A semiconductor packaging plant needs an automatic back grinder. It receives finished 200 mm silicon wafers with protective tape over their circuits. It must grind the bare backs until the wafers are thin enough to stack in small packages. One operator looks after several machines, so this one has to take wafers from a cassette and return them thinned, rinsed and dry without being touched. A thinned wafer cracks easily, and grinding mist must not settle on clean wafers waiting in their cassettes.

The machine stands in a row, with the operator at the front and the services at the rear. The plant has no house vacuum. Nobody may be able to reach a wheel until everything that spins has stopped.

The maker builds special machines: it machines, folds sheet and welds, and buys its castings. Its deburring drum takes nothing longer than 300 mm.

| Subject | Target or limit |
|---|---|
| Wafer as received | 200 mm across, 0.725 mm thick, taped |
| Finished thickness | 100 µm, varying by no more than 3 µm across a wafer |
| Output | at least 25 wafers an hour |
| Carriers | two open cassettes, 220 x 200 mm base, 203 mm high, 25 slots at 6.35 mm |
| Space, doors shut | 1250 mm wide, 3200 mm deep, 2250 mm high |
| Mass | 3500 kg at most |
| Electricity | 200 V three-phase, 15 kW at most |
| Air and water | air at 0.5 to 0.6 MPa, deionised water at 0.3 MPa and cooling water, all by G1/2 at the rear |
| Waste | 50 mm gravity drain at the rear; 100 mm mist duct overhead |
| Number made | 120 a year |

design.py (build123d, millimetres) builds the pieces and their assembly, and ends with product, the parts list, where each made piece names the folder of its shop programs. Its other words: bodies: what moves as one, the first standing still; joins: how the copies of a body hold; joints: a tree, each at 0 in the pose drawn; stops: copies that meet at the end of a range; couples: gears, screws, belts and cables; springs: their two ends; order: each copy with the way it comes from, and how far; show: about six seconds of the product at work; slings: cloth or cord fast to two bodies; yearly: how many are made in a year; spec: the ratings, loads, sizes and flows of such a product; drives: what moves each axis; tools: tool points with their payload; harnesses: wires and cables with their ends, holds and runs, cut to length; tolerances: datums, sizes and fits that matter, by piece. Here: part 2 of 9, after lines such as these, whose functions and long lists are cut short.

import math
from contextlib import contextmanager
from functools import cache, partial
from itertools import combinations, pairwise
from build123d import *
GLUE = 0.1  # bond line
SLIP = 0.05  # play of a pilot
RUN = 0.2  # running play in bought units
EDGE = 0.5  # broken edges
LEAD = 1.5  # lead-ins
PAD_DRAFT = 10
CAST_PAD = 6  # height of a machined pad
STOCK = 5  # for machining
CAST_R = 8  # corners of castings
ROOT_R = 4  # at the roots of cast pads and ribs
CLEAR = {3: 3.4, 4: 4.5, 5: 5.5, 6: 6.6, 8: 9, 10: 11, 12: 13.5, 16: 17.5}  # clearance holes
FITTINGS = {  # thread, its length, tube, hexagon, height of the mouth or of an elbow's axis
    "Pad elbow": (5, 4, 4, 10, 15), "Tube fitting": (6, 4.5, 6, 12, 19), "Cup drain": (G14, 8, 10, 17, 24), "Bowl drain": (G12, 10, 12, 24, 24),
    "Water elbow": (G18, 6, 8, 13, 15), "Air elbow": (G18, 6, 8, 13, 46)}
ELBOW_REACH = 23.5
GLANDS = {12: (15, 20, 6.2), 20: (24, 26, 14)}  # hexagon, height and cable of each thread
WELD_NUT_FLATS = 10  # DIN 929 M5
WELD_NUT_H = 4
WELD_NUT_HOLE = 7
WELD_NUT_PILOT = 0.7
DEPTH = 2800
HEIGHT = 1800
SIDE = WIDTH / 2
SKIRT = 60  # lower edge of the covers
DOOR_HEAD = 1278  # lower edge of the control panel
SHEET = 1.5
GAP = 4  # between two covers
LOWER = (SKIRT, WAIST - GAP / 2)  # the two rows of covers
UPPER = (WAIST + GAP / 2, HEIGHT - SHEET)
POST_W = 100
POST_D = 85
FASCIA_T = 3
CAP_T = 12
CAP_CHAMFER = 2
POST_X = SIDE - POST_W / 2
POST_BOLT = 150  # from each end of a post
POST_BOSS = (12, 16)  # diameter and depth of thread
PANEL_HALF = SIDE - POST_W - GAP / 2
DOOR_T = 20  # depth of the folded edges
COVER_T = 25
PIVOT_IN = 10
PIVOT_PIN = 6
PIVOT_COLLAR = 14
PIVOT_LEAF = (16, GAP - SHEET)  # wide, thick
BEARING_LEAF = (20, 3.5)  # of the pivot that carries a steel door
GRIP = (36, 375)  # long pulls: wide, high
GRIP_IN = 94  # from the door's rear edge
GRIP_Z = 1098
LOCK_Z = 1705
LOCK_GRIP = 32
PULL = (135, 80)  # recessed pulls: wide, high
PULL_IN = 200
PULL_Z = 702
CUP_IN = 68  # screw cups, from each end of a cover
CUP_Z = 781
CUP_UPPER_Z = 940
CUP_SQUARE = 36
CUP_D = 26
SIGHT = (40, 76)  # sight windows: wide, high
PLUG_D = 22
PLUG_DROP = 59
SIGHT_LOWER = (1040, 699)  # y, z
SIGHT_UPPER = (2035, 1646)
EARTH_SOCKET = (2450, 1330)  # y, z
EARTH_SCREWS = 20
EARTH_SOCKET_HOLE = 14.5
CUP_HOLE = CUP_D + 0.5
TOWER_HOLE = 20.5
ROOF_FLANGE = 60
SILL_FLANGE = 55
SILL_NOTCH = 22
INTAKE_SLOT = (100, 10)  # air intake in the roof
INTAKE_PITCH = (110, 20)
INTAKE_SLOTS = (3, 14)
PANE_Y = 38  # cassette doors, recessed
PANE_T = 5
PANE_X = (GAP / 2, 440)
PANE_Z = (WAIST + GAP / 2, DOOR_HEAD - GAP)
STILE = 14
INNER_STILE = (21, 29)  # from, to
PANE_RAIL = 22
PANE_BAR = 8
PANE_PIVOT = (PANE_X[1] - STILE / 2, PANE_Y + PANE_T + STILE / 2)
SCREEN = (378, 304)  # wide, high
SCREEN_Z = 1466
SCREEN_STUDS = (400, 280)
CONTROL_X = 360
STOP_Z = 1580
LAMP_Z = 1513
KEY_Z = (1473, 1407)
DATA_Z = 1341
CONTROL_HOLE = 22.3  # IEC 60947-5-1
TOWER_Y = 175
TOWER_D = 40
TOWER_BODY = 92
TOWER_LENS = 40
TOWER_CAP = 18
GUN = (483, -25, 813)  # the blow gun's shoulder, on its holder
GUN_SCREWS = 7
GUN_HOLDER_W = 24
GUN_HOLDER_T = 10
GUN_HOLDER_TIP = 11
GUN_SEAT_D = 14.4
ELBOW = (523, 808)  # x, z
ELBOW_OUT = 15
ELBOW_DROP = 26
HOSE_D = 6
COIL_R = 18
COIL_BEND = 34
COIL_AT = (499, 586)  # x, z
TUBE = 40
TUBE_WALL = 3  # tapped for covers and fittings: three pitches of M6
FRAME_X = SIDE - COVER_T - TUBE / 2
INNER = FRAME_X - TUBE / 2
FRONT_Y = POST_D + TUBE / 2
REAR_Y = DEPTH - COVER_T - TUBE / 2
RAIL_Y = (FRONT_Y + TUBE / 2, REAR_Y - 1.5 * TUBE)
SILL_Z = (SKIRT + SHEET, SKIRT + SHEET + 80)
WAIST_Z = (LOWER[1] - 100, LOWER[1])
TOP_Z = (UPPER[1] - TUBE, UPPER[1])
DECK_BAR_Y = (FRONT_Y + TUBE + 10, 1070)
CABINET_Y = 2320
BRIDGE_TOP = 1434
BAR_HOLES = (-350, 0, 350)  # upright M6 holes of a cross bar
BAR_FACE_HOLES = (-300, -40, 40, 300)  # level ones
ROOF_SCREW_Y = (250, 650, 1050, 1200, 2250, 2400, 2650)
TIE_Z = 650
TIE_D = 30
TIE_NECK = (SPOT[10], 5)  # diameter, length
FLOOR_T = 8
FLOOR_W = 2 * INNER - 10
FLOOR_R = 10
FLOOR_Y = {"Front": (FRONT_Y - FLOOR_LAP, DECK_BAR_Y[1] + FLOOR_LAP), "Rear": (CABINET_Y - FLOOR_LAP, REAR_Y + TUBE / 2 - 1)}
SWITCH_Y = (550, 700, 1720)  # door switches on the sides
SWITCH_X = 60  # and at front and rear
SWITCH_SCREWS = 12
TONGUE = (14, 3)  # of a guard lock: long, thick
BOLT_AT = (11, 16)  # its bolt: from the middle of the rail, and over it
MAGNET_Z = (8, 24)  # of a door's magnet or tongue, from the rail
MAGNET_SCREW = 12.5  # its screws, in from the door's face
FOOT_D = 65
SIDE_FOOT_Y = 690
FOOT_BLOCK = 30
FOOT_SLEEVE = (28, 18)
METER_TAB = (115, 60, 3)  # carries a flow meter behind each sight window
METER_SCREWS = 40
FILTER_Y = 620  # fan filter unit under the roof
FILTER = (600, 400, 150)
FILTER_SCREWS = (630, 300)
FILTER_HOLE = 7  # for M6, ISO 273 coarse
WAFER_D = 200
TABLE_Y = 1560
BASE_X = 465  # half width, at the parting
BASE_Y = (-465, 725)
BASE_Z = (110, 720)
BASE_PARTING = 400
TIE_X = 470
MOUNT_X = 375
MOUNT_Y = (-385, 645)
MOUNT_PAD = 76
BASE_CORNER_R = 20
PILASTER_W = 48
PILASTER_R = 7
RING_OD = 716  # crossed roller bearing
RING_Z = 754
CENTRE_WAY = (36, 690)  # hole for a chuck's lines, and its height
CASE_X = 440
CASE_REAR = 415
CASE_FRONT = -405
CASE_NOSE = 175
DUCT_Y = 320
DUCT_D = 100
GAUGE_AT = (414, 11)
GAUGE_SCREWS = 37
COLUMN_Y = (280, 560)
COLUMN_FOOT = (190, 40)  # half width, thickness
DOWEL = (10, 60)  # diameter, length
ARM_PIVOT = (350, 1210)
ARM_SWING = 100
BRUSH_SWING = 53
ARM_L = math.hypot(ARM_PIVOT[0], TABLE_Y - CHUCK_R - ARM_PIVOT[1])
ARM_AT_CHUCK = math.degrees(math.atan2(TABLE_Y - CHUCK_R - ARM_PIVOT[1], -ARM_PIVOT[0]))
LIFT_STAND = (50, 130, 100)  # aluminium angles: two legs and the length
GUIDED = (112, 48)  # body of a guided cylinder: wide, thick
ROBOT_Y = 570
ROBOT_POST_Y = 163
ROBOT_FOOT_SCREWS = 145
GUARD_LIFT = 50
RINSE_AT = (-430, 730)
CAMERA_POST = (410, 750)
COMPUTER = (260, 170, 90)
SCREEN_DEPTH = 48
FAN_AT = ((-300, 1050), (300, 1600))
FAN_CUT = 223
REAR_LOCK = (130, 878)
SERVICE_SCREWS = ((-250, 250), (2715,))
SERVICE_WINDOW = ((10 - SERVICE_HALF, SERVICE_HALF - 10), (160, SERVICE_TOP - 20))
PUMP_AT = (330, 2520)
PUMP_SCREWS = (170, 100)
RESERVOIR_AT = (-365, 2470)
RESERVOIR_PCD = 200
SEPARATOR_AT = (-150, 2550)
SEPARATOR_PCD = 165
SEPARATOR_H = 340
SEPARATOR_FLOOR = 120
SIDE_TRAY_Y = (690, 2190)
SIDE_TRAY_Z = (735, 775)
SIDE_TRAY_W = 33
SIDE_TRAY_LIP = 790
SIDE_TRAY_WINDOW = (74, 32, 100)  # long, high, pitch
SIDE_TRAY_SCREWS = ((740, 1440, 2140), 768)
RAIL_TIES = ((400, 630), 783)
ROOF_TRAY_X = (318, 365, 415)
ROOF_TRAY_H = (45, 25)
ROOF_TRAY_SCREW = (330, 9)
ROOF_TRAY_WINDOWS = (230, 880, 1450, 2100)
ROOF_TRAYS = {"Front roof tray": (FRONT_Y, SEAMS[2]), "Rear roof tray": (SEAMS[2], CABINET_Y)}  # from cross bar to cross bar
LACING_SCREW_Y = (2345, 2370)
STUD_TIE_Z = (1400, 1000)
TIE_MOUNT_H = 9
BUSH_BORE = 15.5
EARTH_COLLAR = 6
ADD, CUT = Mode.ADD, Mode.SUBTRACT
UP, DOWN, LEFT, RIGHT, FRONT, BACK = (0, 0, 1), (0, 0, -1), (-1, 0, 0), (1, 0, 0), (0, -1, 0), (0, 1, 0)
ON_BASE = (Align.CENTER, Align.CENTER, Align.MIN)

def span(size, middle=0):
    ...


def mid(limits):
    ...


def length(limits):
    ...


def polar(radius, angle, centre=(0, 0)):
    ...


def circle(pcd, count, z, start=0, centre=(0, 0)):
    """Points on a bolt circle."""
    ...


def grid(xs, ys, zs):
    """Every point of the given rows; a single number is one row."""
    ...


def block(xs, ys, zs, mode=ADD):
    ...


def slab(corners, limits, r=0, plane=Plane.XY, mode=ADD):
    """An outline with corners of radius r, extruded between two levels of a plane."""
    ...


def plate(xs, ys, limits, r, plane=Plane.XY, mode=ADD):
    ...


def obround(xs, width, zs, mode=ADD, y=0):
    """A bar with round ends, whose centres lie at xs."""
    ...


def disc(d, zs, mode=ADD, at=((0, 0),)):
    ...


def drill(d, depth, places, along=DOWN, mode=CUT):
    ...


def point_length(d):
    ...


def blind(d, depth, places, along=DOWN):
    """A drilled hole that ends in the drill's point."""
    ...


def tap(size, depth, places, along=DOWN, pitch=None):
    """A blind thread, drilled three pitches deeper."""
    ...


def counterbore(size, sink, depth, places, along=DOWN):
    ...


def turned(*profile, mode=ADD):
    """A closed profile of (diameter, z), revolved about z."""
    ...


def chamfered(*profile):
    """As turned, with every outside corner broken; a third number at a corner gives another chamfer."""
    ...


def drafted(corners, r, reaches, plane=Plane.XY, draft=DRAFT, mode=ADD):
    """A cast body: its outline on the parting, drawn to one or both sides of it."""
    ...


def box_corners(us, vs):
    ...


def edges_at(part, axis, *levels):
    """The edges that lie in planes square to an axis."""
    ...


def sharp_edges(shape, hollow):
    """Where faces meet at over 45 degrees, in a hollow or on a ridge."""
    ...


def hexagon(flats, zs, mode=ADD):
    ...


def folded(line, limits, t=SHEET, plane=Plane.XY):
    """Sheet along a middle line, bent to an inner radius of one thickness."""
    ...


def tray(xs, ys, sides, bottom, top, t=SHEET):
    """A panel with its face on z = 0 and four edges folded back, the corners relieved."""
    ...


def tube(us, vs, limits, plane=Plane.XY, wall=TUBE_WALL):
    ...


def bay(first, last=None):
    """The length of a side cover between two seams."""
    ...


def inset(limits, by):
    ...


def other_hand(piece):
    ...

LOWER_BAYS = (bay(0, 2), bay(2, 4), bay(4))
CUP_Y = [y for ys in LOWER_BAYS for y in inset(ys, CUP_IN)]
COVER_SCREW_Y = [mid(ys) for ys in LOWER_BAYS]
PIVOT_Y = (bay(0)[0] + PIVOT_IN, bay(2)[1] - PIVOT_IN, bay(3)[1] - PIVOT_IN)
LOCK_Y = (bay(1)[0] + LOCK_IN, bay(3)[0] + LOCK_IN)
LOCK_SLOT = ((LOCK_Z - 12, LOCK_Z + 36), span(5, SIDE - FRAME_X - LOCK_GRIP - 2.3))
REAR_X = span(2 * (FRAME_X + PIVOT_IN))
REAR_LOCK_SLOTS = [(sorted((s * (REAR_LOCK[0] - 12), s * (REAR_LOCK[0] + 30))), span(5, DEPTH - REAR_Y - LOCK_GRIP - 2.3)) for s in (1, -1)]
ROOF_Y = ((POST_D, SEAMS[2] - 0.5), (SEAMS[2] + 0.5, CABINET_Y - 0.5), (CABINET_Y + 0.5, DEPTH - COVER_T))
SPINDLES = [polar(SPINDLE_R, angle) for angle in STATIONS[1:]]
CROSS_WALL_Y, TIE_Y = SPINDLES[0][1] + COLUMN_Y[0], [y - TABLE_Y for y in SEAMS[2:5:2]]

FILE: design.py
CENTRING_AT = polar(ARM_L, ARM_AT_CHUCK + ARM_SWING, ARM_PIVOT)
SPINNER_AT = (-CENTRING_AT[0], CENTRING_AT[1])
BRUSH_AT = polar(ARM_L, 180 - ARM_AT_CHUCK - BRUSH_SWING, (-ARM_PIVOT[0], ARM_PIVOT[1]))
SEPARATOR_PORTS = {"pump": (25, (0, 0, SEPARATOR_H), UP), "wet": (12, (20, 42, SEPARATOR_H), UP), "dry": (8, (-20, 42, SEPARATOR_H), UP),
                   "drain": (8, (0, 80, SEPARATOR_FLOOR + 5), BACK)}  # hose, mouth and the way out
DISTRIBUTOR_PORTS = {line: (hose, (24 * k - 36, 18 * s, 12), (0, s, 0)) for s, lines in (
    (1, {"supply": 12, "valves": 12, "rough spindle": 8, "gun": 6}), (-1, {"fine spindle": 8, "chuck A": 6, "chuck B": 6, "chuck C": 6})) for k, (line, hose) in enumerate(lines.items())}
METER_PORTS, FORK_PORTS = grid(0, -50, (10, 30)), grid((8, -8), 0, 35)
GUARD_PORTS = grid(0, 25, (-GUARD_LIFT - 25.5, -14.5))
RINSE_L = math.dist(RINSE_AT, SPINNER_AT)
CAMERA_REACH = math.dist(CAMERA_POST, CENTRING_AT) - WAFER_D / 2
LIFTS = {s: Pos(s * ARM_PIVOT[0], ARM_PIVOT[1] - TABLE_Y, BASE_Z[1]) * Rot(Z=45 * s) for s in (1, -1)}


# ---------------------------------------------------------------- Standard parts

def make_cap_screw(size, long):
    head, key = {3: (5.5, 2.5), 4: (7, 3), 5: (8.5, 4), 6: (10, 5), 8: (13, 6), 10: (16, 8), 12: (18, 10), 16: (24, 14)}[size]
    with BuildPart() as part:
        turned((0, -long), (size, -long), (size, 0), (head, 0), (head, 0.9 * size), (head - 0.2 * size, size), (0, size))
        hexagon(key, (0.45 * size, size), CUT)
    return part.part


def make_button_screw(size, long):
    head, key = {4: (7.6, 2.5), 5: (9.5, 3), 6: (10.5, 4)}[size]
    high = 0.55 * size
    with BuildPart() as part:
        turned((0, -long), (size, -long), (size, 0), (head, 0), (head, 0.15 * high), (0.85 * head, 0.55 * high), (0.5 * head, high), (0, high))
        hexagon(key, (0.4 * high, high), CUT)
    return part.part


def make_set_screw():
    with BuildPart() as part:
        disc(4, (-8, 0))
        hexagon(2, (-3, 0), CUT)
    return part.part


def make_nut(size, flats, high):
    with BuildPart() as part:
        hexagon(flats, (0, high))
        disc(size, (0, high), CUT)
    return part.part


def make_weld_nut():
    with BuildPart() as part:  # its pilot centres it in the sheet
        hexagon(WELD_NUT_FLATS, (0, WELD_NUT_H))
        disc(WELD_NUT_HOLE - SLIP, (-WELD_NUT_PILOT, 0))
        disc(5, (-WELD_NUT_PILOT, WELD_NUT_H), CUT)
    return part.part


def make_o_ring(bore, cord):
    with BuildPart() as part:
        Torus((bore + cord) / 2, cord / 2)
    return part.part


def make_lock_ring(thread, outside, high):
    with BuildPart() as part:
        chamfered((thread, 0, 0), (outside, 0, LEAD), (outside, high), (thread, high, 0))
        with PolarLocations(outside / 2, 4):
            Box(5, 6, high, align=ON_BASE, mode=CUT)
    return part.part


def make_dowel():
    with BuildPart() as part:
        chamfered((0, 0), (DOWEL[0], 0, 1), (DOWEL[0], DOWEL[1], 1), (0, DOWEL[1]))
    return part.part


def make_fitting(name):
    """A push-in fitting, seated on z = 0; an elbow's mouth looks along x."""
    thread, long, hose, flats, high = FITTINGS[name]
    mouth, way = ((ELBOW_REACH, 0, high), LEFT) if "elbow" in name else ((0, 0, high), DOWN)
    bore = min(0.65 * hose, 0.55 * thread)
    with BuildPart() as part:
        disc(thread, (-long, 0))
        hexagon(flats, (0, max(high - 12, 5)))
        disc(flats - 0.5, (0, high - 2.5))
        if way == LEFT:
            drill(flats + 2, ELBOW_REACH + 5, [(-7.5, 0, high)], RIGHT, ADD)
        drill(hose + 4, 2.5, [mouth], way, ADD)
        drill(hose, min(2 * hose, 16), [mouth], way)
        drill(bore + 0.2, ELBOW_REACH + 3, [mouth], way)
        disc(bore, (-long, high), CUT)
    return part.part


def make_cable_gland(thread):
    flats, high, cable = GLANDS[thread]
    with BuildPart() as part:
        turned((0, -6), (thread, -6), (thread, high - 4), (flats - 1, high - 4), (cable + 3, high), (0, high))
        for zs in ((0, 4), (high - 12, high - 4)):
            hexagon(flats, zs)
        disc(cable, (-6, high), CUT)
    return part.part


def make_tie_base():
    """A saddle; the bundle lies along x, and its tie passes under the bridge."""
    with BuildPart() as part:
        plate(span(16), span(10), (0, TIE_MOUNT_H), 2)
        block(span(9), span(10), (3, 6), CUT)
    return part.part


def make_tie_mount():
    with BuildPart() as part:
        add(make_tie_base())
        disc(6, (-6, 0))
    return part.part


def make_grommet(hole, bore, t):
    """On a sheet whose upper face is z = 0."""
    with BuildPart() as part:
        turned((bore, 2), (bore + 2, 3), (hole + 6, 3), (hole + 8, 0), (hole, 0), (hole, -t), (1.12 * hole, -t), (hole + 1, -t - 3), (bore + 2, -t - 3), (bore, -t - 2))
    return part.part


def make_cable_bush():
    with BuildPart() as part:
        chamfered((BUSH_BORE, 0, 3), (CENTRE_WAY[0] + GLUE, 0, 1), (CENTRE_WAY[0] + GLUE, 14, 1), (BUSH_BORE, 14, 3))
    return part.part


def make_earth_bolt():
    """Ring terminals lie between its collar and its nut."""
    with BuildPart() as part:
        disc(6, (-8, EARTH_COLLAR + 12))
        for zs in ((0, EARTH_COLLAR), (EARTH_COLLAR + 2, EARTH_COLLAR + 7)):
            hexagon(10, zs)
    return part.part


def make_weld_stud():
    with BuildPart() as part:
        turned((0, 0), (6.5, 0), (6.5, 1), (5, 1), (5, 12), (0, 12))
    return part.part


# ---------------------------------------------------------------- Frame

def post_bolts():
    return [z for zs in (LOWER, (UPPER[0], HEIGHT - CAP_T)) for z in inset(zs, POST_BOLT)]


def make_front_upright():
    with BuildPart() as part:
        tube(span(TUBE), span(TUBE), (SILL_Z[0], TOP_Z[0]))
        counterbore(6, TUBE / 2, TUBE, grid(0, TUBE / 2, post_bolts()), FRONT)  # the heads pass the rear wall
    return part.part


def make_rear_upright():
    with BuildPart() as part:
        tube(span(TUBE), (-1.5 * TUBE, TUBE / 2), (SILL_Z[0], TOP_Z[0]))
        drill(6, TUBE, grid(TUBE / 2, CUP_Y[-1] - REAR_Y, (CUP_Z, CUP_UPPER_Z)) + [(TUBE / 2, 0, STUD_TIE_Z[0])], LEFT)
    return part.part


def make_side_sill():
    with BuildPart() as part:
        tube((0, length(SILL_Z)), span(TUBE), RAIL_Y, Plane.ZX)
        disc(FOOT_SLEEVE[0], (0, length(SILL_Z)), CUT, [(0, SIDE_FOOT_Y)])
        drill(6, TUBE_WALL, grid(0, COVER_SCREW_Y, 0), UP)
    return part.part


def make_waist_rail():
    with BuildPart() as part:
        tube((-length(WAIST_Z), 0), span(TUBE), RAIL_Y, Plane.ZX)
        drill(6, TUBE, grid(TUBE / 2, CUP_Y[:-1], CUP_Z - WAIST_Z[1]), LEFT)
        drill(4, TUBE_WALL, grid(0, [y for at in SWITCH_Y for y in span(2 * SWITCH_SCREWS, at)], 0))
        drill(6, TUBE_WALL, grid(0, ROOF_SCREW_Y[-2:], 0))
        for ys, z in (SIDE_TRAY_SCREWS, RAIL_TIES):
            drill(6, TUBE, grid(TUBE / 2, ys, z - WAIST_Z[1]), LEFT)
    return part.part


def make_top_rail():
    with BuildPart() as part:
        tube((-TUBE, 0), span(TUBE), (POST_D, DEPTH - COVER_T), Plane.ZX)
        drill(6, TUBE_WALL, grid(0, ROOF_SCREW_Y, 0))
        drill(5, TUBE_WALL, grid(span(TUBE / 2), PIVOT_Y, 0) + grid(0, span(TUBE / 2, REAR_Y), 0))
        drill(20.5, TUBE, [(0, TOWER_Y, 0)])  # for the lamp tower, on either side
    return part.part


def make_lower_stud():
    with BuildPart() as part:
        tube(span(TUBE), span(TUBE), (SILL_Z[1], WAIST_Z[0]))
        drill(TIE_NECK[0], TUBE, [(TUBE / 2, 0, TIE_Z)], LEFT)  # the tie's bush sits in the inner wall, and its screw passes the outer
    return part.part


def make_upper_stud():
    with BuildPart() as part:
        tube(span(TUBE), span(TUBE), (WAIST_Z[1], TOP_Z[0]))
        plate(*LOCK_SLOT, span(TUBE), 2, Plane.ZX, CUT)  # takes the lock's cam
        drill(6, TUBE_WALL, grid(-TUBE / 2, 0, STUD_TIE_Z), RIGHT)
    return part.part


def make_bridge_post():
    with BuildPart() as part:
        tube(span(TUBE), span(TUBE), (WAIST_Z[1], BRIDGE_TOP))
    return part.part


def make_cross_bar():
    with BuildPart() as part:
        tube(span(TUBE), (-TUBE, 0), span(2 * INNER), Plane.YZ)
        drill(6, TUBE, grid(BAR_HOLES, 0, 0))
        drill(6, TUBE, grid(BAR_FACE_HOLES, TUBE / 2, -TUBE / 2), FRONT)
        drill(6, TUBE_WALL, grid(ROOF_TRAY_SCREW[0], span(2 * ROOF_TRAY_SCREW[1]), -TUBE), UP)
    return part.part


def end_switch_screws():
    return [x for s in (-1, 1) for x in span(2 * SWITCH_SCREWS, s * SWITCH_X)]


def make_door_bar():
    with BuildPart() as part:
        tube(span(TUBE), (-TUBE, 0), span(2 * INNER), Plane.YZ)
        drill(6, TUBE, grid(BAR_HOLES, 0, 0))
        drill(5, TUBE, grid(span(2 * PANE_PIVOT[0]), span(TUBE / 2), 0))
        drill(4, TUBE, grid(end_switch_screws(), 0, 0))
    return part.part


def make_rear_rail():
    with BuildPart() as part:
        tube(span(TUBE), (-length(WAIST_Z), 0), span(2 * INNER), Plane.YZ)
        drill(6, TUBE_WALL, grid(inset(REAR_X, CUP_IN), TUBE / 2, CUP_Z - WAIST_Z[1]), FRONT)
        drill(4, TUBE_WALL, grid(end_switch_screws(), 0, 0))
        for slot in REAR_LOCK_SLOTS:
            plate(*slot, (-TUBE_WALL, 0), 2, mode=CUT)
    return part.part


def make_side_tray():
    """Hangs on the inner face of a waist rail, which is x = 0. Hoses lie below and leave by the windows, cables above."""
    (low, top), (long, high, pitch), t = SIDE_TRAY_Z, SIDE_TRAY_WINDOW, SHEET / 2
    with BuildPart() as part:
        folded([(-t, top), (-t, low + t), (t - SIDE_TRAY_W, low + t), (t - SIDE_TRAY_W, SIDE_TRAY_LIP)], span(length(SIDE_TRAY_Y)), plane=Plane.XZ)
        with BuildSketch(Plane.YZ.offset(-SIDE_TRAY_W)):
            with Locations((0, low + 8 + high / 2)), GridLocations(pitch, 1, length(SIDE_TRAY_Y) // pitch, 1):
                RectangleRounded(long, high, 8)
        extrude(amount=SHEET, mode=CUT)
        drill(CLEAR[6], SHEET, grid(0, [y - mid(SIDE_TRAY_Y) for y in SIDE_TRAY_SCREWS[0]], SIDE_TRAY_SCREWS[1]), LEFT)
    return part.part


def make_roof_tray(piece):
    """Its flange lies under two of the roof's cross bars, on z = 0."""
    (edge, near, far), (deep, lip), t, bars = ROOF_TRAY_X, ROOF_TRAY_H, SHEET / 2, ROOF_TRAYS[piece]
    with BuildPart() as part:
        folded([(edge, -t), (near, -t), (near, t - deep), (far, t - deep), (far, lip - deep)], span(length(bars) - 2), plane=Plane.XZ)
        for y in [y - mid(bars) for y in ROOF_TRAY_WINDOWS if bars[0] < y < bars[1]]:
            plate(span(32, mid((near, far))), span(130, y), (-deep, SHEET - deep), 12, mode=CUT)
        drill(CLEAR[6], SHEET, grid(ROOF_TRAY_SCREW[0], span(length(bars) - 2 * ROOF_TRAY_SCREW[1]), 0))
    return part.part


def make_meter_tab():
    """Laps the inner face of a stud; the meter's middle is the origin."""
    long, high, t = METER_TAB
    with BuildPart() as part:
        plate((-15, long - 15), span(high), span(t), 4, Plane.YZ)
        drill(CLEAR[4], t, grid(t / 2, 0, span(METER_SCREWS)), LEFT)
    return part.part


def make_foot_block():
    with BuildPart() as part:
        block(span(FOOT_BLOCK), span(FOOT_BLOCK), (0, TUBE))
        disc(16, (0, TUBE), CUT)
    return part.part


def make_foot_sleeve():
    with BuildPart() as part:
        chamfered((16, 0, 0), (FOOT_SLEEVE[0] - GLUE, 0, LEAD), (FOOT_SLEEVE[0] - GLUE, length(SILL_Z), LEAD), (FOOT_SLEEVE[1], length(SILL_Z), 0),
                  (FOOT_SLEEVE[1], TUBE + point_length(FOOT_SLEEVE[1] - 16)), (16, TUBE))
    return part.part


def make_levelling_foot():
    with BuildPart() as part:
        turned((0, 0), (FOOT_D, 0), (FOOT_D, 5), (54, 13), (28, 22), (16, 22), (16, 100), (0, 100))
        hexagon(22, (22, 32))
    return part.part


def make_tie_spacer():
    """Soft rubber on a steel sleeve, which the screw clamps to the base. It keeps the frame in place, with no metal between the two."""
    gap, (neck, long) = INNER - TIE_X, TIE_NECK
    with BuildPart() as part:
        chamfered((CLEAR[10], 0, 0), (TIE_D, 0, 3), (TIE_D, gap, 0), (neck + 2 * RUN, gap), (neck + 2 * RUN, gap + long), (CLEAR[10], gap + long, 0))
    return part.part


def make_front_floor():
    with BuildPart() as part:
        plate(span(FLOOR_W), FLOOR_Y["Front"], (0, FLOOR_T), FLOOR_R)
        drill(CLEAR[6], FLOOR_T, grid(BAR_HOLES[::2], (FRONT_Y, DECK_BAR_Y[1]), FLOOR_T))
        drill(8, FLOOR_T, grid(span(ROBOT_FOOT_SCREWS), span(ROBOT_FOOT_SCREWS, ROBOT_Y + ROBOT_POST_Y), FLOOR_T))
    return part.part


def make_rear_floor():
    with BuildPart() as part:
        plate(span(FLOOR_W), FLOOR_Y["Rear"], (0, FLOOR_T), FLOOR_R)
        drill(CLEAR[6], FLOOR_T, grid(BAR_HOLES[::2], (CABINET_Y, REAR_Y), FLOOR_T))
        drill(6, FLOOR_T, grid(*SERVICE_SCREWS, FLOOR_T) + grid(0, LACING_SCREW_Y, FLOOR_T))
        drill(6, FLOOR_T, circle(RESERVOIR_PCD, 3, FLOOR_T, 0, RESERVOIR_AT) + circle(SEPARATOR_PCD, 3, FLOOR_T, 60, SEPARATOR_AT))
        drill(8, FLOOR_T, grid(span(PUMP_SCREWS[0], PUMP_AT[0]), span(PUMP_SCREWS[1], PUMP_AT[1]), FLOOR_T))
    return part.part


# ---------------------------------------------------------------- Front. A panel's face lies on z = 0, with y up.

def post(zs):
    half = (POST_W - SHEET) / 2
    with BuildPart() as part:
        folded([(-half, POST_D), (-half, FASCIA_T + SHEET / 2), (half, FASCIA_T + SHEET / 2), (half, POST_D)], zs)
    return part.part


def fascia(zs):
    with BuildPart() as part:
        plate(zs, span(POST_W), (0, FASCIA_T), 2, Plane.ZX)
    return part.part


def with_gun_holes(piece):
    with BuildPart() as part:
        add(piece)
        drill(CLEAR[4], 10, grid(span(2 * GUN_SCREWS, GUN[0] - POST_X), 0, GUN[2] - 5), BACK)
        drill(14.5, 10, [(ELBOW[0] - POST_X, 0, ELBOW[1])], BACK)
    return part.part


def make_upper_post():
    return post((UPPER[0], HEIGHT - CAP_T))


def make_left_lower_post():
    return post(LOWER)


def make_right_lower_post():
    return with_gun_holes(post(LOWER))


def make_upper_fascia():
    return fascia((UPPER[0], HEIGHT - CAP_T))


def make_left_lower_fascia():
    return fascia(LOWER)


def make_right_lower_fascia():
    return with_gun_holes(fascia(LOWER))


def make_post_boss():
    with BuildPart() as part:
        chamfered((0, 0), (POST_BOSS[0], 0), (POST_BOSS[0], POST_D - FASCIA_T - SHEET, 0), (0, POST_D - FASCIA_T - SHEET))
        tap(6, POST_BOSS[1], [(0, 0, 0)], UP)
    return part.part


def make_post_cap():
    with BuildPart() as part:
        plate(span(POST_W), (0, POST_D - 2), (0, CAP_T), 3)
        chamfer(part.edges().group_by(Axis.Z)[-1], CAP_CHAMFER)
        plate(span(POST_W - 2 * SHEET - GLUE), (FASCIA_T + SHEET, POST_D - 5), (-8, 0), 3)
    return part.part


def make_control_panel():
    reach = FRONT_Y + TUBE / 2
    with BuildPart() as part:
        tray(span(2 * PANEL_HALF), (DOOR_HEAD, HEIGHT), DOOR_T, reach, reach)
        plate(span(SCREEN[0] + 1), span(SCREEN[1] + 1, SCREEN_Z), (-SHEET, 0), 1, mode=CUT)
        drill(CONTROL_HOLE, SHEET, grid(CONTROL_X, (STOP_Z, *KEY_Z, DATA_Z), 0))
        drill(16.2, SHEET, [(CONTROL_X, LAMP_Z, 0)])
        drill(CLEAR[6], HEIGHT, grid(BAR_HOLES[::2], HEIGHT, -FRONT_Y), FRONT)
        drill(CLEAR[5], SHEET, grid(span(2 * PANE_PIVOT[0]), DOOR_HEAD, span(TUBE / 2, -FRONT_Y)), BACK)
        drill(CLEAR[4], SHEET, grid(end_switch_screws(), DOOR_HEAD, -FRONT_Y), BACK)
    return part.part


def make_front_panel():
    reach = FRONT_Y + TUBE / 2
    with BuildPart() as part:
        tray(span(2 * PANEL_HALF), LOWER, DOOR_T, reach, reach)
        drill(CLEAR[6], SHEET, grid(BAR_HOLES[::2], SKIRT, -FRONT_Y) + [(0, LOWER[1] - SHEET, -FRONT_Y)], BACK)
        drill(CLEAR[5], SHEET, grid(span(2 * PANE_PIVOT[0]), LOWER[1], span(TUBE / 2, -FRONT_Y)), FRONT)
    return part.part


def make_cassette_pane():
    with BuildPart() as part:
        plate(PANE_Z, span(length(PANE_X)), (0, PANE_T), 2, Plane.ZX)  # turned round, it serves the left side
        drill(CLEAR[4], PANE_T, grid(span(2 * SWITCH_SCREWS, SWITCH_X - mid(PANE_X)), 0, DOOR_HEAD - mid(MAGNET_Z)), BACK)
    return part.part


def make_hinge_stile():
    with BuildPart() as part:
        block(span(STILE), span(STILE), PANE_Z)
        for z, way in zip(PANE_Z, (UP, DOWN)):
            blind(PIVOT_PIN + GLUE, 14, [(0, 0, z)], way)
    return part.part


def make_inner_stile():
    with BuildPart() as part:
        block(span(length(INNER_STILE)), (0, PANE_BAR), (PANE_Z[0] + PANE_RAIL, PANE_Z[1] - PANE_RAIL))
    return part.part


def make_pane_rail():
    with BuildPart() as part:
        block(span(length(PANE_X) - STILE), (0, PANE_BAR), (0, PANE_RAIL))
    return part.part


def make_touch_screen():
    with BuildPart() as part:
        block(span(SCREEN[0]), span(SCREEN[1]), (-SHEET, 0))
        plate(span(SCREEN_STUDS[0] + 16), span(SCREEN[1] + 30), (-SHEET - 3, -SHEET), 4)
        plate(span(SCREEN[0] + 6), span(SCREEN[1] + 20), (-SCREEN_DEPTH, -SHEET - 3), 6)
        drill(4, 8, unit_screws(COMPUTER, z=-SCREEN_DEPTH), UP)
        drill(7, 5, grid(span(SCREEN_STUDS[0]), span(SCREEN_STUDS[1]), 0))
    return part.part


def legend_disc(d):
    with BuildPart() as part:
        turned((CONTROL_HOLE, 0), (d, 0), (d, 1), (d - 1, SHEET), (CONTROL_HOLE, SHEET))
    return part.part


def make_stop_disc():
    return legend_disc(75)


def make_legend_disc():
    return legend_disc(50)


def make_stop_switch():
    with BuildPart() as part:
        turned((0, -20), (22, -20), (22, 0), (29.5, 0), (29.5, 11), (10 + RUN, 11), (10 + RUN, 5), (14 + RUN, 5), (14 + RUN, -3), (0, -3))
        block(span(15), span(15), (-47, -20))  # contact blocks
    return part.part


def make_stop_button():
    with BuildPart() as part:
        turned((0, 2), (14, 2), (14, 5), (10, 5), (10, 16), (27, 16), (27, 21), (40, 24), (40, 37), (0, 37))
        fillet(part.edges().filter_by(GeomType.CIRCLE).sort_by(Axis.Z)[-1], 7)
    return part.part


def quarter_turn_stop(zs, mode):
    """The lug of a lock's plug, or the recess in which it turns a quarter."""
    angles = (-15, 15) if mode == ADD else (-15, 15, 45, 75, 105)
    slab([(0, 0), *[polar(7.8 if mode == ADD else 8.4, a) for a in angles]], zs, mode=mode)


def make_key_switch():
    with BuildPart() as part:
        turned((0, -20), (22, -20), (22, 0), (30, 0), (30, 7), (27, 9), (19 + RUN, 9), (19 + RUN, 4), (12 + RUN, 4), (12 + RUN, -15), (0, -15))
        block(span(15), span(15), (-45, -20))  # contact block
        quarter_turn_stop((-12.1, -7.9), CUT)
    return part.part


def make_key_plug():
    with BuildPart() as part:
        turned((0, -14), (12, -14), (12, 4), (19, 4), (19, 11), (17, 12), (0, 12))
        quarter_turn_stop((-12, -8), ADD)
        block(span(1.6), span(7.5), (-4, 12), CUT)
    return part.part


def make_power_lamp():
    with BuildPart() as part:
        turned((0, -30), (16, -30), (16, 0), (22, 0), (22, 4), (0, 4))
    return part.part


def make_power_lens():
    with BuildPart() as part:
        disc(18, (4, 9))
        fillet(part.edges().sort_by(Axis.Z)[-1], 3)
    return part.part


def make_data_socket():
    with BuildPart() as part:
        turned((0, -30), (22, -30), (22, 0), (32, 0), (30, 2.5), (0, 2.5))
        block(span(13.2), span(5.8), (-9, 2.5), CUT)  # USB type A
        block(span(11), (0.3, 2.1), (-9, 1.5))
    return part.part


def make_tower_body():
    with BuildPart() as part:
        turned((12, -50), (20, -50), (20, 0), (TOWER_D, 0), (TOWER_D, TOWER_BODY), (12, TOWER_BODY))
    return part.part


def make_tower_lens():
    with BuildPart() as part:
        disc(TOWER_D, (0, TOWER_LENS))
        chamfer(part.edges().filter_by(GeomType.CIRCLE), 0.8)
    return part.part


def make_tower_cap():
    with BuildPart() as part:
        disc(TOWER_D, (0, TOWER_CAP))
        fillet(part.edges().sort_by(Axis.Z)[-1], 4)
    return part.part


def make_gun_holder():
    with BuildPart() as part:
        plate(span(GUN_HOLDER_W), (-GUN_HOLDER_TIP, -GUN[1]), (-GUN_HOLDER_T, 0), 2)
        disc(GUN_SEAT_D, (-GUN_HOLDER_T, 0), CUT)
        block(span(GUN_SEAT_D), (-GUN_HOLDER_TIP, 0), (-GUN_HOLDER_T, 0), CUT)
        tap(4, 10, grid(span(2 * GUN_SCREWS), -GUN[1], -GUN_HOLDER_T / 2), FRONT)
    return part.part


def make_blow_gun():
    with BuildPart() as part:
        turned((HOSE_D, -50), (10, -50), (16, -36), (16, -31), (12, -29), (20, -27), (20, -11), (14, -10.5), (14, 0), (20, 0), (20, 44), (15, 54), (8, 56),
               (6, 76), (2, 76), (2, -40), (HOSE_D, -40))
        drill(14, 15, [(0, 0, 36)], RIGHT, ADD)  # valve boss and button
        drill(7, 22, [(0, 0, 36)], RIGHT, ADD)
    return part.part


def make_hose_elbow():
    with BuildPart() as part:
        disc(14, (-20, 0))
        hexagon(19, (0, 6))
        disc(16, (6, ELBOW_OUT + 9))
        fillet(part.edges().sort_by(Axis.Z)[-1], 2)
        drill(13, ELBOW_DROP - 3, [(0, 0, ELBOW_OUT)], FRONT, ADD)
        drill(11, ELBOW_DROP, [(0, 0, ELBOW_OUT)], FRONT, ADD)
        drill(HOSE_D, 12, [(0, -ELBOW_DROP, ELBOW_OUT)], BACK)
        drill(4, ELBOW_DROP, [(0, 0, ELBOW_OUT)], FRONT)
        disc(HOSE_D, (-20, ELBOW_OUT + 3), CUT)
    return part.part


def make_coiled_hose():
    """Hangs in a U from the gun to the elbow: two turns down, seven round the bend, three up."""
    (cx, cz), y, pitch, points = COIL_AT, GUN[1], 20, []
    for k in range(3, 99):
        turn = k / 8
        angle = 180 + 180 * min(max(turn - 2, 0), 7) / 7
        x, z = polar(COIL_BEND - COIL_R * math.cos(2 * math.pi * turn), angle, (cx, cz))
        points.append((x, y - COIL_R * math.sin(2 * math.pi * turn), z + pitch * (max(2 - turn, 0) + max(turn - 9, 0))))
    start, end = (GUN[0], y, cz + 70), (ELBOW[0], -ELBOW_OUT, cz + 150)
    with BuildPart() as part:
        with BuildLine() as path:
            Line((GUN[0], y, GUN[2] - 40), start)
            coil = Spline(start, (GUN[0] - 5, y - 10, cz + 46), *points, (ELBOW[0] + 22, y - 6, cz + 74), (ELBOW[0] + 8, y + 7, cz + 100), end,
                          tangents=(DOWN, UP), tangent_scalars=(1, 1), mode=Mode.PRIVATE)
            add([coil.trim(k / 26, (k + 1) / 26) for k in range(26)])
            Line(end, (ELBOW[0], -ELBOW_OUT, ELBOW[1] - ELBOW_DROP + 12))
        with BuildSketch(Plane(origin=(GUN[0], y, GUN[2] - 40), z_dir=DOWN)):
            Circle(HOSE_D / 2)
        sweep(path=path.wire(), is_frenet=True)
    return part.part


# ---------------------------------------------------------------- Sides, rear and roof. On the right side a panel's x is the machine's y.

def window(size, at):
    """The cut-out for a snap-in part of that outer size."""
    plate(span(size[0] - 8, at[0]), span(size[1] - 8, at[1]), (-SHEET, 0), 1, mode=CUT)


def sight_holes(at):
    window(SIGHT, at)
    drill(PLUG_D - 4, SHEET, [(at[0], at[1] - PLUG_DROP, 0)])


def door(xs, pivot=None, lock=None, grip=False, switch=None):
    tray(xs, UPPER, DOOR_T, DOOR_T, DOOR_T)
    if switch:  # for the screws of its magnet or tongue
        drill(CLEAR[4], SHEET, grid(span(2 * SWITCH_SCREWS, switch), UPPER[0], -MAGNET_SCREW), BACK)
    if pivot:
        drill(PIVOT_PIN + 0.2, HEIGHT, [(pivot, HEIGHT, -PIVOT_IN)], FRONT)
    if lock:
        drill(19.2, SHEET, [(lock, LOCK_Z, 0)])
    if grip:
        window(GRIP, (xs[1] - GRIP_IN, GRIP_Z))


@cache
def make_right_robot_door():
    with BuildPart() as part:
        door(bay(0), PIVOT_Y[0], grip=True, switch=SWITCH_Y[0])
    return part.part


@cache
def make_right_folding_leaf():
    with BuildPart() as part:
        door(bay(1), lock=LOCK_Y[0], grip=True, switch=SWITCH_Y[1])
    return part.part


def make_table_door():
    with BuildPart() as part:
        door(bay(2), PIVOT_Y[1])
    return part.part


@cache
def make_right_wheel_door():
    with BuildPart() as part:
        door(bay(3), PIVOT_Y[2], LOCK_Y[1], switch=SWITCH_Y[2])
        sight_holes(SIGHT_UPPER)
    return part.part


@cache
def make_right_cabinet_cover():
    with BuildPart() as part:
        tray(bay(4), (UPPER[0], HEIGHT + SHEET), COVER_T, COVER_T, ROOF_FLANGE)
        block((REAR_Y - 25, DEPTH), (HEIGHT, HEIGHT + SHEET), (-ROOF_FLANGE, -COVER_T), CUT)  # clears the rear door's pivot
        drill(CUP_HOLE, SHEET, [(CUP_Y[-1], CUP_UPPER_Z, 0)])
        drill(EARTH_SOCKET_HOLE, SHEET, [(*EARTH_SOCKET, 0)])
        drill(CLEAR[4], SHEET, grid(EARTH_SOCKET[0], span(2 * EARTH_SCREWS, EARTH_SOCKET[1]), 0))
        drill(CLEAR[6], SHEET, grid(ROOF_SCREW_Y[-3:], HEIGHT, FRAME_X - SIDE), BACK)
    return part.part


def make_left_robot_door():
    return other_hand(make_right_robot_door())


def make_left_folding_leaf():
    return other_hand(make_right_folding_leaf())


def make_left_wheel_door():
    return other_hand(make_right_wheel_door())


def make_left_cabinet_cover():
    return other_hand(make_right_cabinet_cover())


def lower_cover(xs, pulls):
    tray(xs, LOWER, COVER_T, COVER_T + 30, COVER_T)
    drill(CUP_HOLE, SHEET, grid(inset(xs, CUP_IN), CUP_Z, 0))
    drill(CLEAR[6], SHEET, grid(mid(xs), SKIRT, FRAME_X - SIDE), BACK)
    for x in inset(xs, PULL_IN) if pulls else ():
        window(PULL, (x, PULL_Z))


@cache
def make_right_loader_cover():
    with BuildPart() as part:
        lower_cover(LOWER_BAYS[0], True)
        sight_holes(SIGHT_LOWER)
        block(span(TUBE, SIDE_FOOT_Y), (SKIRT, SKIRT + SHEET), (-COVER_T - TUBE, -COVER_T), CUT)  # passes the foot
    return part.part


def make_left_loader_cover():
    return other_hand(make_right_loader_cover())


def make_base_cover():
    with BuildPart() as part:
        lower_cover(span(length(LOWER_BAYS[1])), True)
    return part.part


def make_pump_cover():
    with BuildPart() as part:
        lower_cover(span(length(LOWER_BAYS[2])), False)
    return part.part


def make_rear_cover():
    with BuildPart() as part:
        tray(REAR_X, LOWER, COVER_T, SILL_FLANGE, COVER_T)
        drill(CUP_HOLE, SHEET, grid(inset(REAR_X, CUP_IN), CUP_Z, 0))
        drill(CLEAR[6], SHEET, grid(BAR_HOLES[::2], SKIRT, REAR_Y - DEPTH), BACK)
        for x in REAR_X:  # clears the side covers' lower edges
            block(span(2 * SILL_NOTCH, x), (SKIRT, SKIRT + SHEET), (-SILL_FLANGE, -2 * SHEET), CUT)
        plate(*SERVICE_WINDOW, (-SHEET, 0), 10, mode=CUT)
    return part.part


def cabinet_door(s, fan):
    with BuildPart() as part:
        door(sorted((s * GAP / 2, s * REAR_X[1])), s * FRAME_X, switch=s * SWITCH_X)
        plate(span(FAN_CUT, fan[0]), span(FAN_CUT, fan[1]), (-SHEET, 0), 1, mode=CUT)
        window(GRIP, (s * GRIP_IN, mid(UPPER)))
        drill(19.2, SHEET, [(s * REAR_LOCK[0], REAR_LOCK[1], 0)])
    return part.part


def make_fan_door():
    return cabinet_door(-1, FAN_AT[0])


def make_vent_door():
    return cabinet_door(1, FAN_AT[1])


def roof(ys):
    block(span(2 * FRAME_X + TUBE), ys, (-SHEET, 0))
    drill(CLEAR[6], SHEET, grid(span(2 * FRAME_X), [y for y in ROOF_SCREW_Y if ys[0] < y < ys[1]], 0))
    for x in span(2 * FRAME_X):
        pivots = grid(span(TUBE / 2, x), PIVOT_Y, 0) + grid(x, span(TUBE / 2, REAR_Y), 0)
        drill(CLEAR[5], SHEET, [p for p in pivots if ys[0] < p[1] < ys[1]])


def make_front_roof():
    with BuildPart() as part:
        roof(ROOF_Y[0])
        block(span(2 * PANEL_HALF - GAP), (POST_D, FRONT_Y + TUBE / 2 + 0.5), (-SHEET, 0), CUT)
        drill(TOWER_HOLE, SHEET, [(-FRAME_X, TOWER_Y, 0)])
        drill(FILTER_HOLE, SHEET, grid(span(FILTER_SCREWS[0]), span(FILTER_SCREWS[1], FILTER_Y), 0))
        with BuildSketch():  # air intake
            with Locations((0, FILTER_Y)), GridLocations(*INTAKE_PITCH, *INTAKE_SLOTS):
                SlotOverall(*INTAKE_SLOT)
        extrude(amount=-SHEET, mode=CUT)
    return part.part


def make_middle_roof():
    with BuildPart() as part:
        roof(ROOF_Y[1])
        drill(DUCT_D + 4, SHEET, [(0, TABLE_Y + DUCT_Y, 0)])
    return part.part


def make_rear_roof():
    with BuildPart() as part:
        roof(ROOF_Y[2])
    return part.part


def snap_in(size, proud, deep):
    """A rim on the panel, a body through its cut-out, and a barb behind the sheet on two sides."""
    w, h = size[0] - 8.4, size[1] - 8.4
    plate(span(size[0]), span(size[1]), (0, proud), 4)
    plate(span(w), span(h), (-deep, 0), 2)
    for s in (-1, 1):
        slab([(s * w / 2, -SHEET), (s * (w / 2 + 0.7), -SHEET), (s * w / 2, -SHEET - 4)], span(h / 2), plane=Plane.XZ)


def make_long_pull():
    with BuildPart() as part:
        snap_in(GRIP, 1, 18)
        plate(span(GRIP[0] - 12), span(GRIP[1] - 12), (-16, 1), 2, mode=CUT)
    return part.part


def make_cover_pull():
    with BuildPart() as part:
        snap_in(PULL, 3, 23)
        plate(span(PULL[0] - 13), span(PULL[1] - 13), (-21, 0), 2, mode=CUT)
        plate(span(PULL[0] - 24), (12 - PULL[1] / 2, 6), (0, 3), 4, mode=CUT)  # the fingers go up behind the lip
    return part.part


def make_sight_window():
    with BuildPart() as part:
        snap_in(SIGHT, 2, 8)
        plate(span(SIGHT[0] - 11), span(SIGHT[1] - 11), (-8, 0), 1, mode=CUT)
    return part.part


def make_hole_plug():
    d = PLUG_D - 4.2
    with BuildPart() as part:
        turned((0, 0), (d - 2, 0), (d - 2, -7), (d - 0.5, -7), (d + 1.2, -SHEET), (d, -SHEET), (d, 0), (PLUG_D, 0), (PLUG_D - 3, 2), (0, 2))
    return part.part


def make_screw_cup():
    with BuildPart() as part:
        plate(span(CUP_SQUARE), span(CUP_SQUARE), (0, 2), 4)
        disc(CUP_D, (-COVER_T, 0))
        disc(CUP_D - 5, (3 - COVER_T, 2), CUT)
        disc(CLEAR[6], (-COVER_T, 0), CUT)
    return part.part


def make_earth_socket():
    with BuildPart() as part:
        plate(span(20), span(2 * EARTH_SCREWS + 14), (-SHEET - 8, -SHEET), 4)
        disc(14, (-25, 1))
        drill(4, 20, grid(0, (-EARTH_SCREWS, 0, EARTH_SCREWS), 1))
    return part.part

def pivot(reach, screwed, leaf=PIVOT_LEAF):
    """A leaf along x under a collar and pin; the door bears on z = 0."""
    top = leaf[1] - GAP
    with BuildPart() as part:
        plate((-8, reach + (18 if screwed else 0)), span(leaf[0]), (-GAP, top), 2 if screwed else EDGE)
        turned((0, top), (PIVOT_COLLAR, top), (PIVOT_COLLAR, 0), (PIVOT_PIN, 0), (PIVOT_PIN, 9), (PIVOT_PIN - 2, 10), (0, 10))
        if screwed:
            drill(CLEAR[5], GAP, grid(span(TUBE / 2, reach), 0, 0))
    return part.part


def make_bottom_pivot():
    return pivot(COVER_T - PIVOT_IN, False, BEARING_LEAF)


def make_top_pivot():
    return pivot(SIDE - PIVOT_IN - FRAME_X, True)


def make_pane_pivot():
    return pivot(FRONT_Y - PANE_PIVOT[1], True)


def fold_leaf(s):
    """One leaf of the piano hinge between the folding doors; its pin lies along y."""
    knuckles = [(0, -400 + 100 * k + 0.1, 0) for k in range(s > 0, 8, 2)]
    with BuildPart() as part:
        block((s * 0.5, s * GAP / 2), span(800), (2.7, 18))
        drill(5, 99.8, knuckles, BACK, ADD)
        for _, y, _ in knuckles:
            block((s * 0.5, s * GAP / 2), (y, y + 99.8), (1, 3))
        drill(2.5 if s > 0 else 2.6, 800, [(0, -400, 0)], BACK, ADD if s > 0 else CUT)
    return part.part


def make_fold_pin_leaf():
    return fold_leaf(1)


def make_fold_eye_leaf():
    return fold_leaf(-1)


def make_lock_barrel():
    with BuildPart() as part:
        turned((13 + RUN, 2 - LOCK_GRIP), (19, 2 - LOCK_GRIP), (19, 0), (26, 0), (26, 2), (21, 5), (13 + RUN, 5))
        quarter_turn_stop((-24.1, -19.9), CUT)
    return part.part


def make_lock_plug():
    with BuildPart() as part:
        disc(13, (-LOCK_GRIP, 5))
        quarter_turn_stop((-24, -20), ADD)
        block(span(7), span(7), (-LOCK_GRIP - 1.8, -LOCK_GRIP))
        disc(4, (-LOCK_GRIP - 2, 8 - LOCK_GRIP), CUT)
        block(span(1.6), span(7.5), (-11, 5), CUT)
    return part.part


def make_lock_cam():
    with BuildPart() as part:
        obround((0, 22), 16, (-LOCK_GRIP - 2, -LOCK_GRIP))
        block(span(7.1), span(7.1), (-LOCK_GRIP - 2, -LOCK_GRIP), CUT)
    return part.part


def make_door_switch():
    """Its sensing face looks along x."""
    with BuildPart() as part:
        plate((-12, TUBE / 2), span(40), (0, 25), 3)
        counterbore(4, 5, 25, grid(0, span(2 * SWITCH_SCREWS), 25))
    return part.part


def door_magnet(long):
    with BuildPart() as part:
        plate((TUBE / 2, TUBE / 2 + long), span(36), MAGNET_Z, 3)
    return part.part


def magnet_screws(z):
    """They come up through the door's lower edge, where no key reaches them while it is shut."""
    return grid(TUBE / 2 + COVER_T - MAGNET_SCREW, span(2 * SWITCH_SCREWS), z)


def pane_screws(x):
    """They come through the pane from the front."""
    return grid(x, span(2 * SWITCH_SCREWS), mid(MAGNET_Z))


def make_door_magnet():
    with BuildPart() as part:  # its foot stands on the door's lower edge
        add(door_magnet(COVER_T - SHEET))
        block(span(14, TUBE / 2 + COVER_T - MAGNET_SCREW), span(32), (GAP + SHEET, MAGNET_Z[0]))
        drill(4, 8, magnet_screws(GAP + SHEET), UP)
    return part.part


def make_guard_lock():
    """A door switch whose sprung bolt holds the door's tongue until its solenoid draws it back."""
    long, t = TONGUE
    with BuildPart() as part:
        add(make_door_switch())
        block((TUBE / 2 - long - 1, TUBE / 2), span(t + 4), (7, 25), CUT)
        drill(5, 16, [(BOLT_AT[0], -8, BOLT_AT[1])], BACK)
    return part.part


def make_guard_tongue():
    long, t = TONGUE
    with BuildPart() as part:
        add(make_door_magnet())
        block((TUBE / 2 - long, TUBE / 2), span(t), span(14, BOLT_AT[1]))
        drill(6, t, [(BOLT_AT[0], -t / 2, BOLT_AT[1])], BACK)
    return part.part


def make_pane_magnet():
    with BuildPart() as part:
        add(door_magnet(POST_D - PANE_Y - PANE_T))
        drill(4, 9, pane_screws(FRONT_Y - PANE_Y - PANE_T), LEFT)
    return part.part


def louvred(deep):
    size = (FAN_CUT + 8, FAN_CUT + 8)
    with BuildPart() as part:
        snap_in(size, 6, 24)
        plate(span(FAN_CUT - 4), span(FAN_CUT - 4), (-22, 0), 2, mode=CUT)
        if deep:
            plate(span(172), span(172), (-deep, -24), 6)
        disc(165, (-max(deep, 24), -22), CUT)
        if deep:  # hub and struts of the fan
            disc(70, (-deep, -30))
            block(span(168), span(8), (-deep, 4 - deep))
        with Locations((0, 0, 3)), GridLocations(1, 16, 1, 13):
            Box(FAN_CUT - 16, 9, 6, mode=CUT)
    return part.part


def make_cabinet_fan():
    return louvred(65)


def make_cabinet_vent():
    return louvred(0)


def make_fan_filter_unit():
    with BuildPart() as part:
        block(span(FILTER[0]), span(FILTER[1]), (-FILTER[2], 0))
        block(span(FILTER_SCREWS[0] + 24), span(FILTER[1]), (-6, 0))
        disc(340, (-30, 0), CUT)
        block(span(FILTER[0] - 40), span(FILTER[1] - 40), (-FILTER[2], 5 - FILTER[2]), CUT)
        drill(6, 6, grid(span(FILTER_SCREWS[0]), span(FILTER_SCREWS[1]), 0))
    return part.part


# ---------------------------------------------------------------- Base and index table

def base_pads():
    """Outlines of the pads on top: for the water case, gauges, columns and transfer arms."""
    pads = [box_corners(span(2 * CASE_NOSE), (CASE_FRONT, CASE_FRONT + 26)), box_corners(span(2 * CASE_X), (CASE_REAR - 32, CASE_REAR - 4))]
    for s, (x, y) in zip((1, -1), SPINDLES):
        pads.append(box_corners(span(44, s * GAUGE_AT[0]), span(2 * GAUGE_SCREWS + 34, GAUGE_AT[1])))
        pads.append(box_corners(span(2 * COLUMN_FOOT[0] + 4, x), (y + COLUMN_Y[0] - 2, y + COLUMN_Y[1] + 1)))
        foot = box_corners(span(LIFT_STAND[2] + 10), inset((-GUIDED[1] / 2 - LIFT_STAND[0], -GUIDED[1] / 2), -5))
        pads.append([tuple((LIFTS[s] * Pos(*p)).position)[:2] for p in foot])
    return pads


def pilaster_outline():
    """The four pilasters for the frame's ties, with the walls that they blend into. The front ones run out at the corners."""
    out, front, (near, far) = TIE_X + 2 * STOCK, TIE_Y[0] + PILASTER_W / 2, span(PILASTER_W, TIE_Y[1])
    side = [(out, BASE_Y[0]), (out, front), (BASE_X, front), (BASE_X, near), (out, near), (out, far), (BASE_X, far), (BASE_X, far + PILASTER_W)]
    return side + [(-x, y) for x, y in reversed(side)]


@cache
def base_form():
    """The outside as it is cast."""
    low, top = inset(BASE_Z, CAST_PAD)
    parting = Plane.XY.offset(BASE_PARTING)
    with BuildPart() as part:
        drafted(box_corners(span(2 * BASE_X), BASE_Y), BASE_CORNER_R, (top - BASE_PARTING, low - BASE_PARTING), parting)
        turned((0, top), (RING_OD + 12, top), (RING_OD + 8, RING_Z + STOCK), (0, RING_Z + STOCK))
        fillet(edges_at(part, Axis.Z, low, top), CAST_PAD)
        for pad in base_pads():
            drafted(pad, CAST_R, [CAST_PAD + STOCK], Plane.XY.offset(top), PAD_DRAFT)
        for x, y, _ in grid(span(2 * MOUNT_X), MOUNT_Y, 0):
            drafted(box_corners(span(MOUNT_PAD, x), span(MOUNT_PAD, y)), 20, [-CAST_PAD - STOCK], Plane.XY.offset(low), PAD_DRAFT)
        fillet(sharp_edges(part.part, hollow=True), ROOT_R)
        drafted(pilaster_outline(), PILASTER_R, [TIE_Z + 25 - BASE_PARTING], parting)
    return part.part
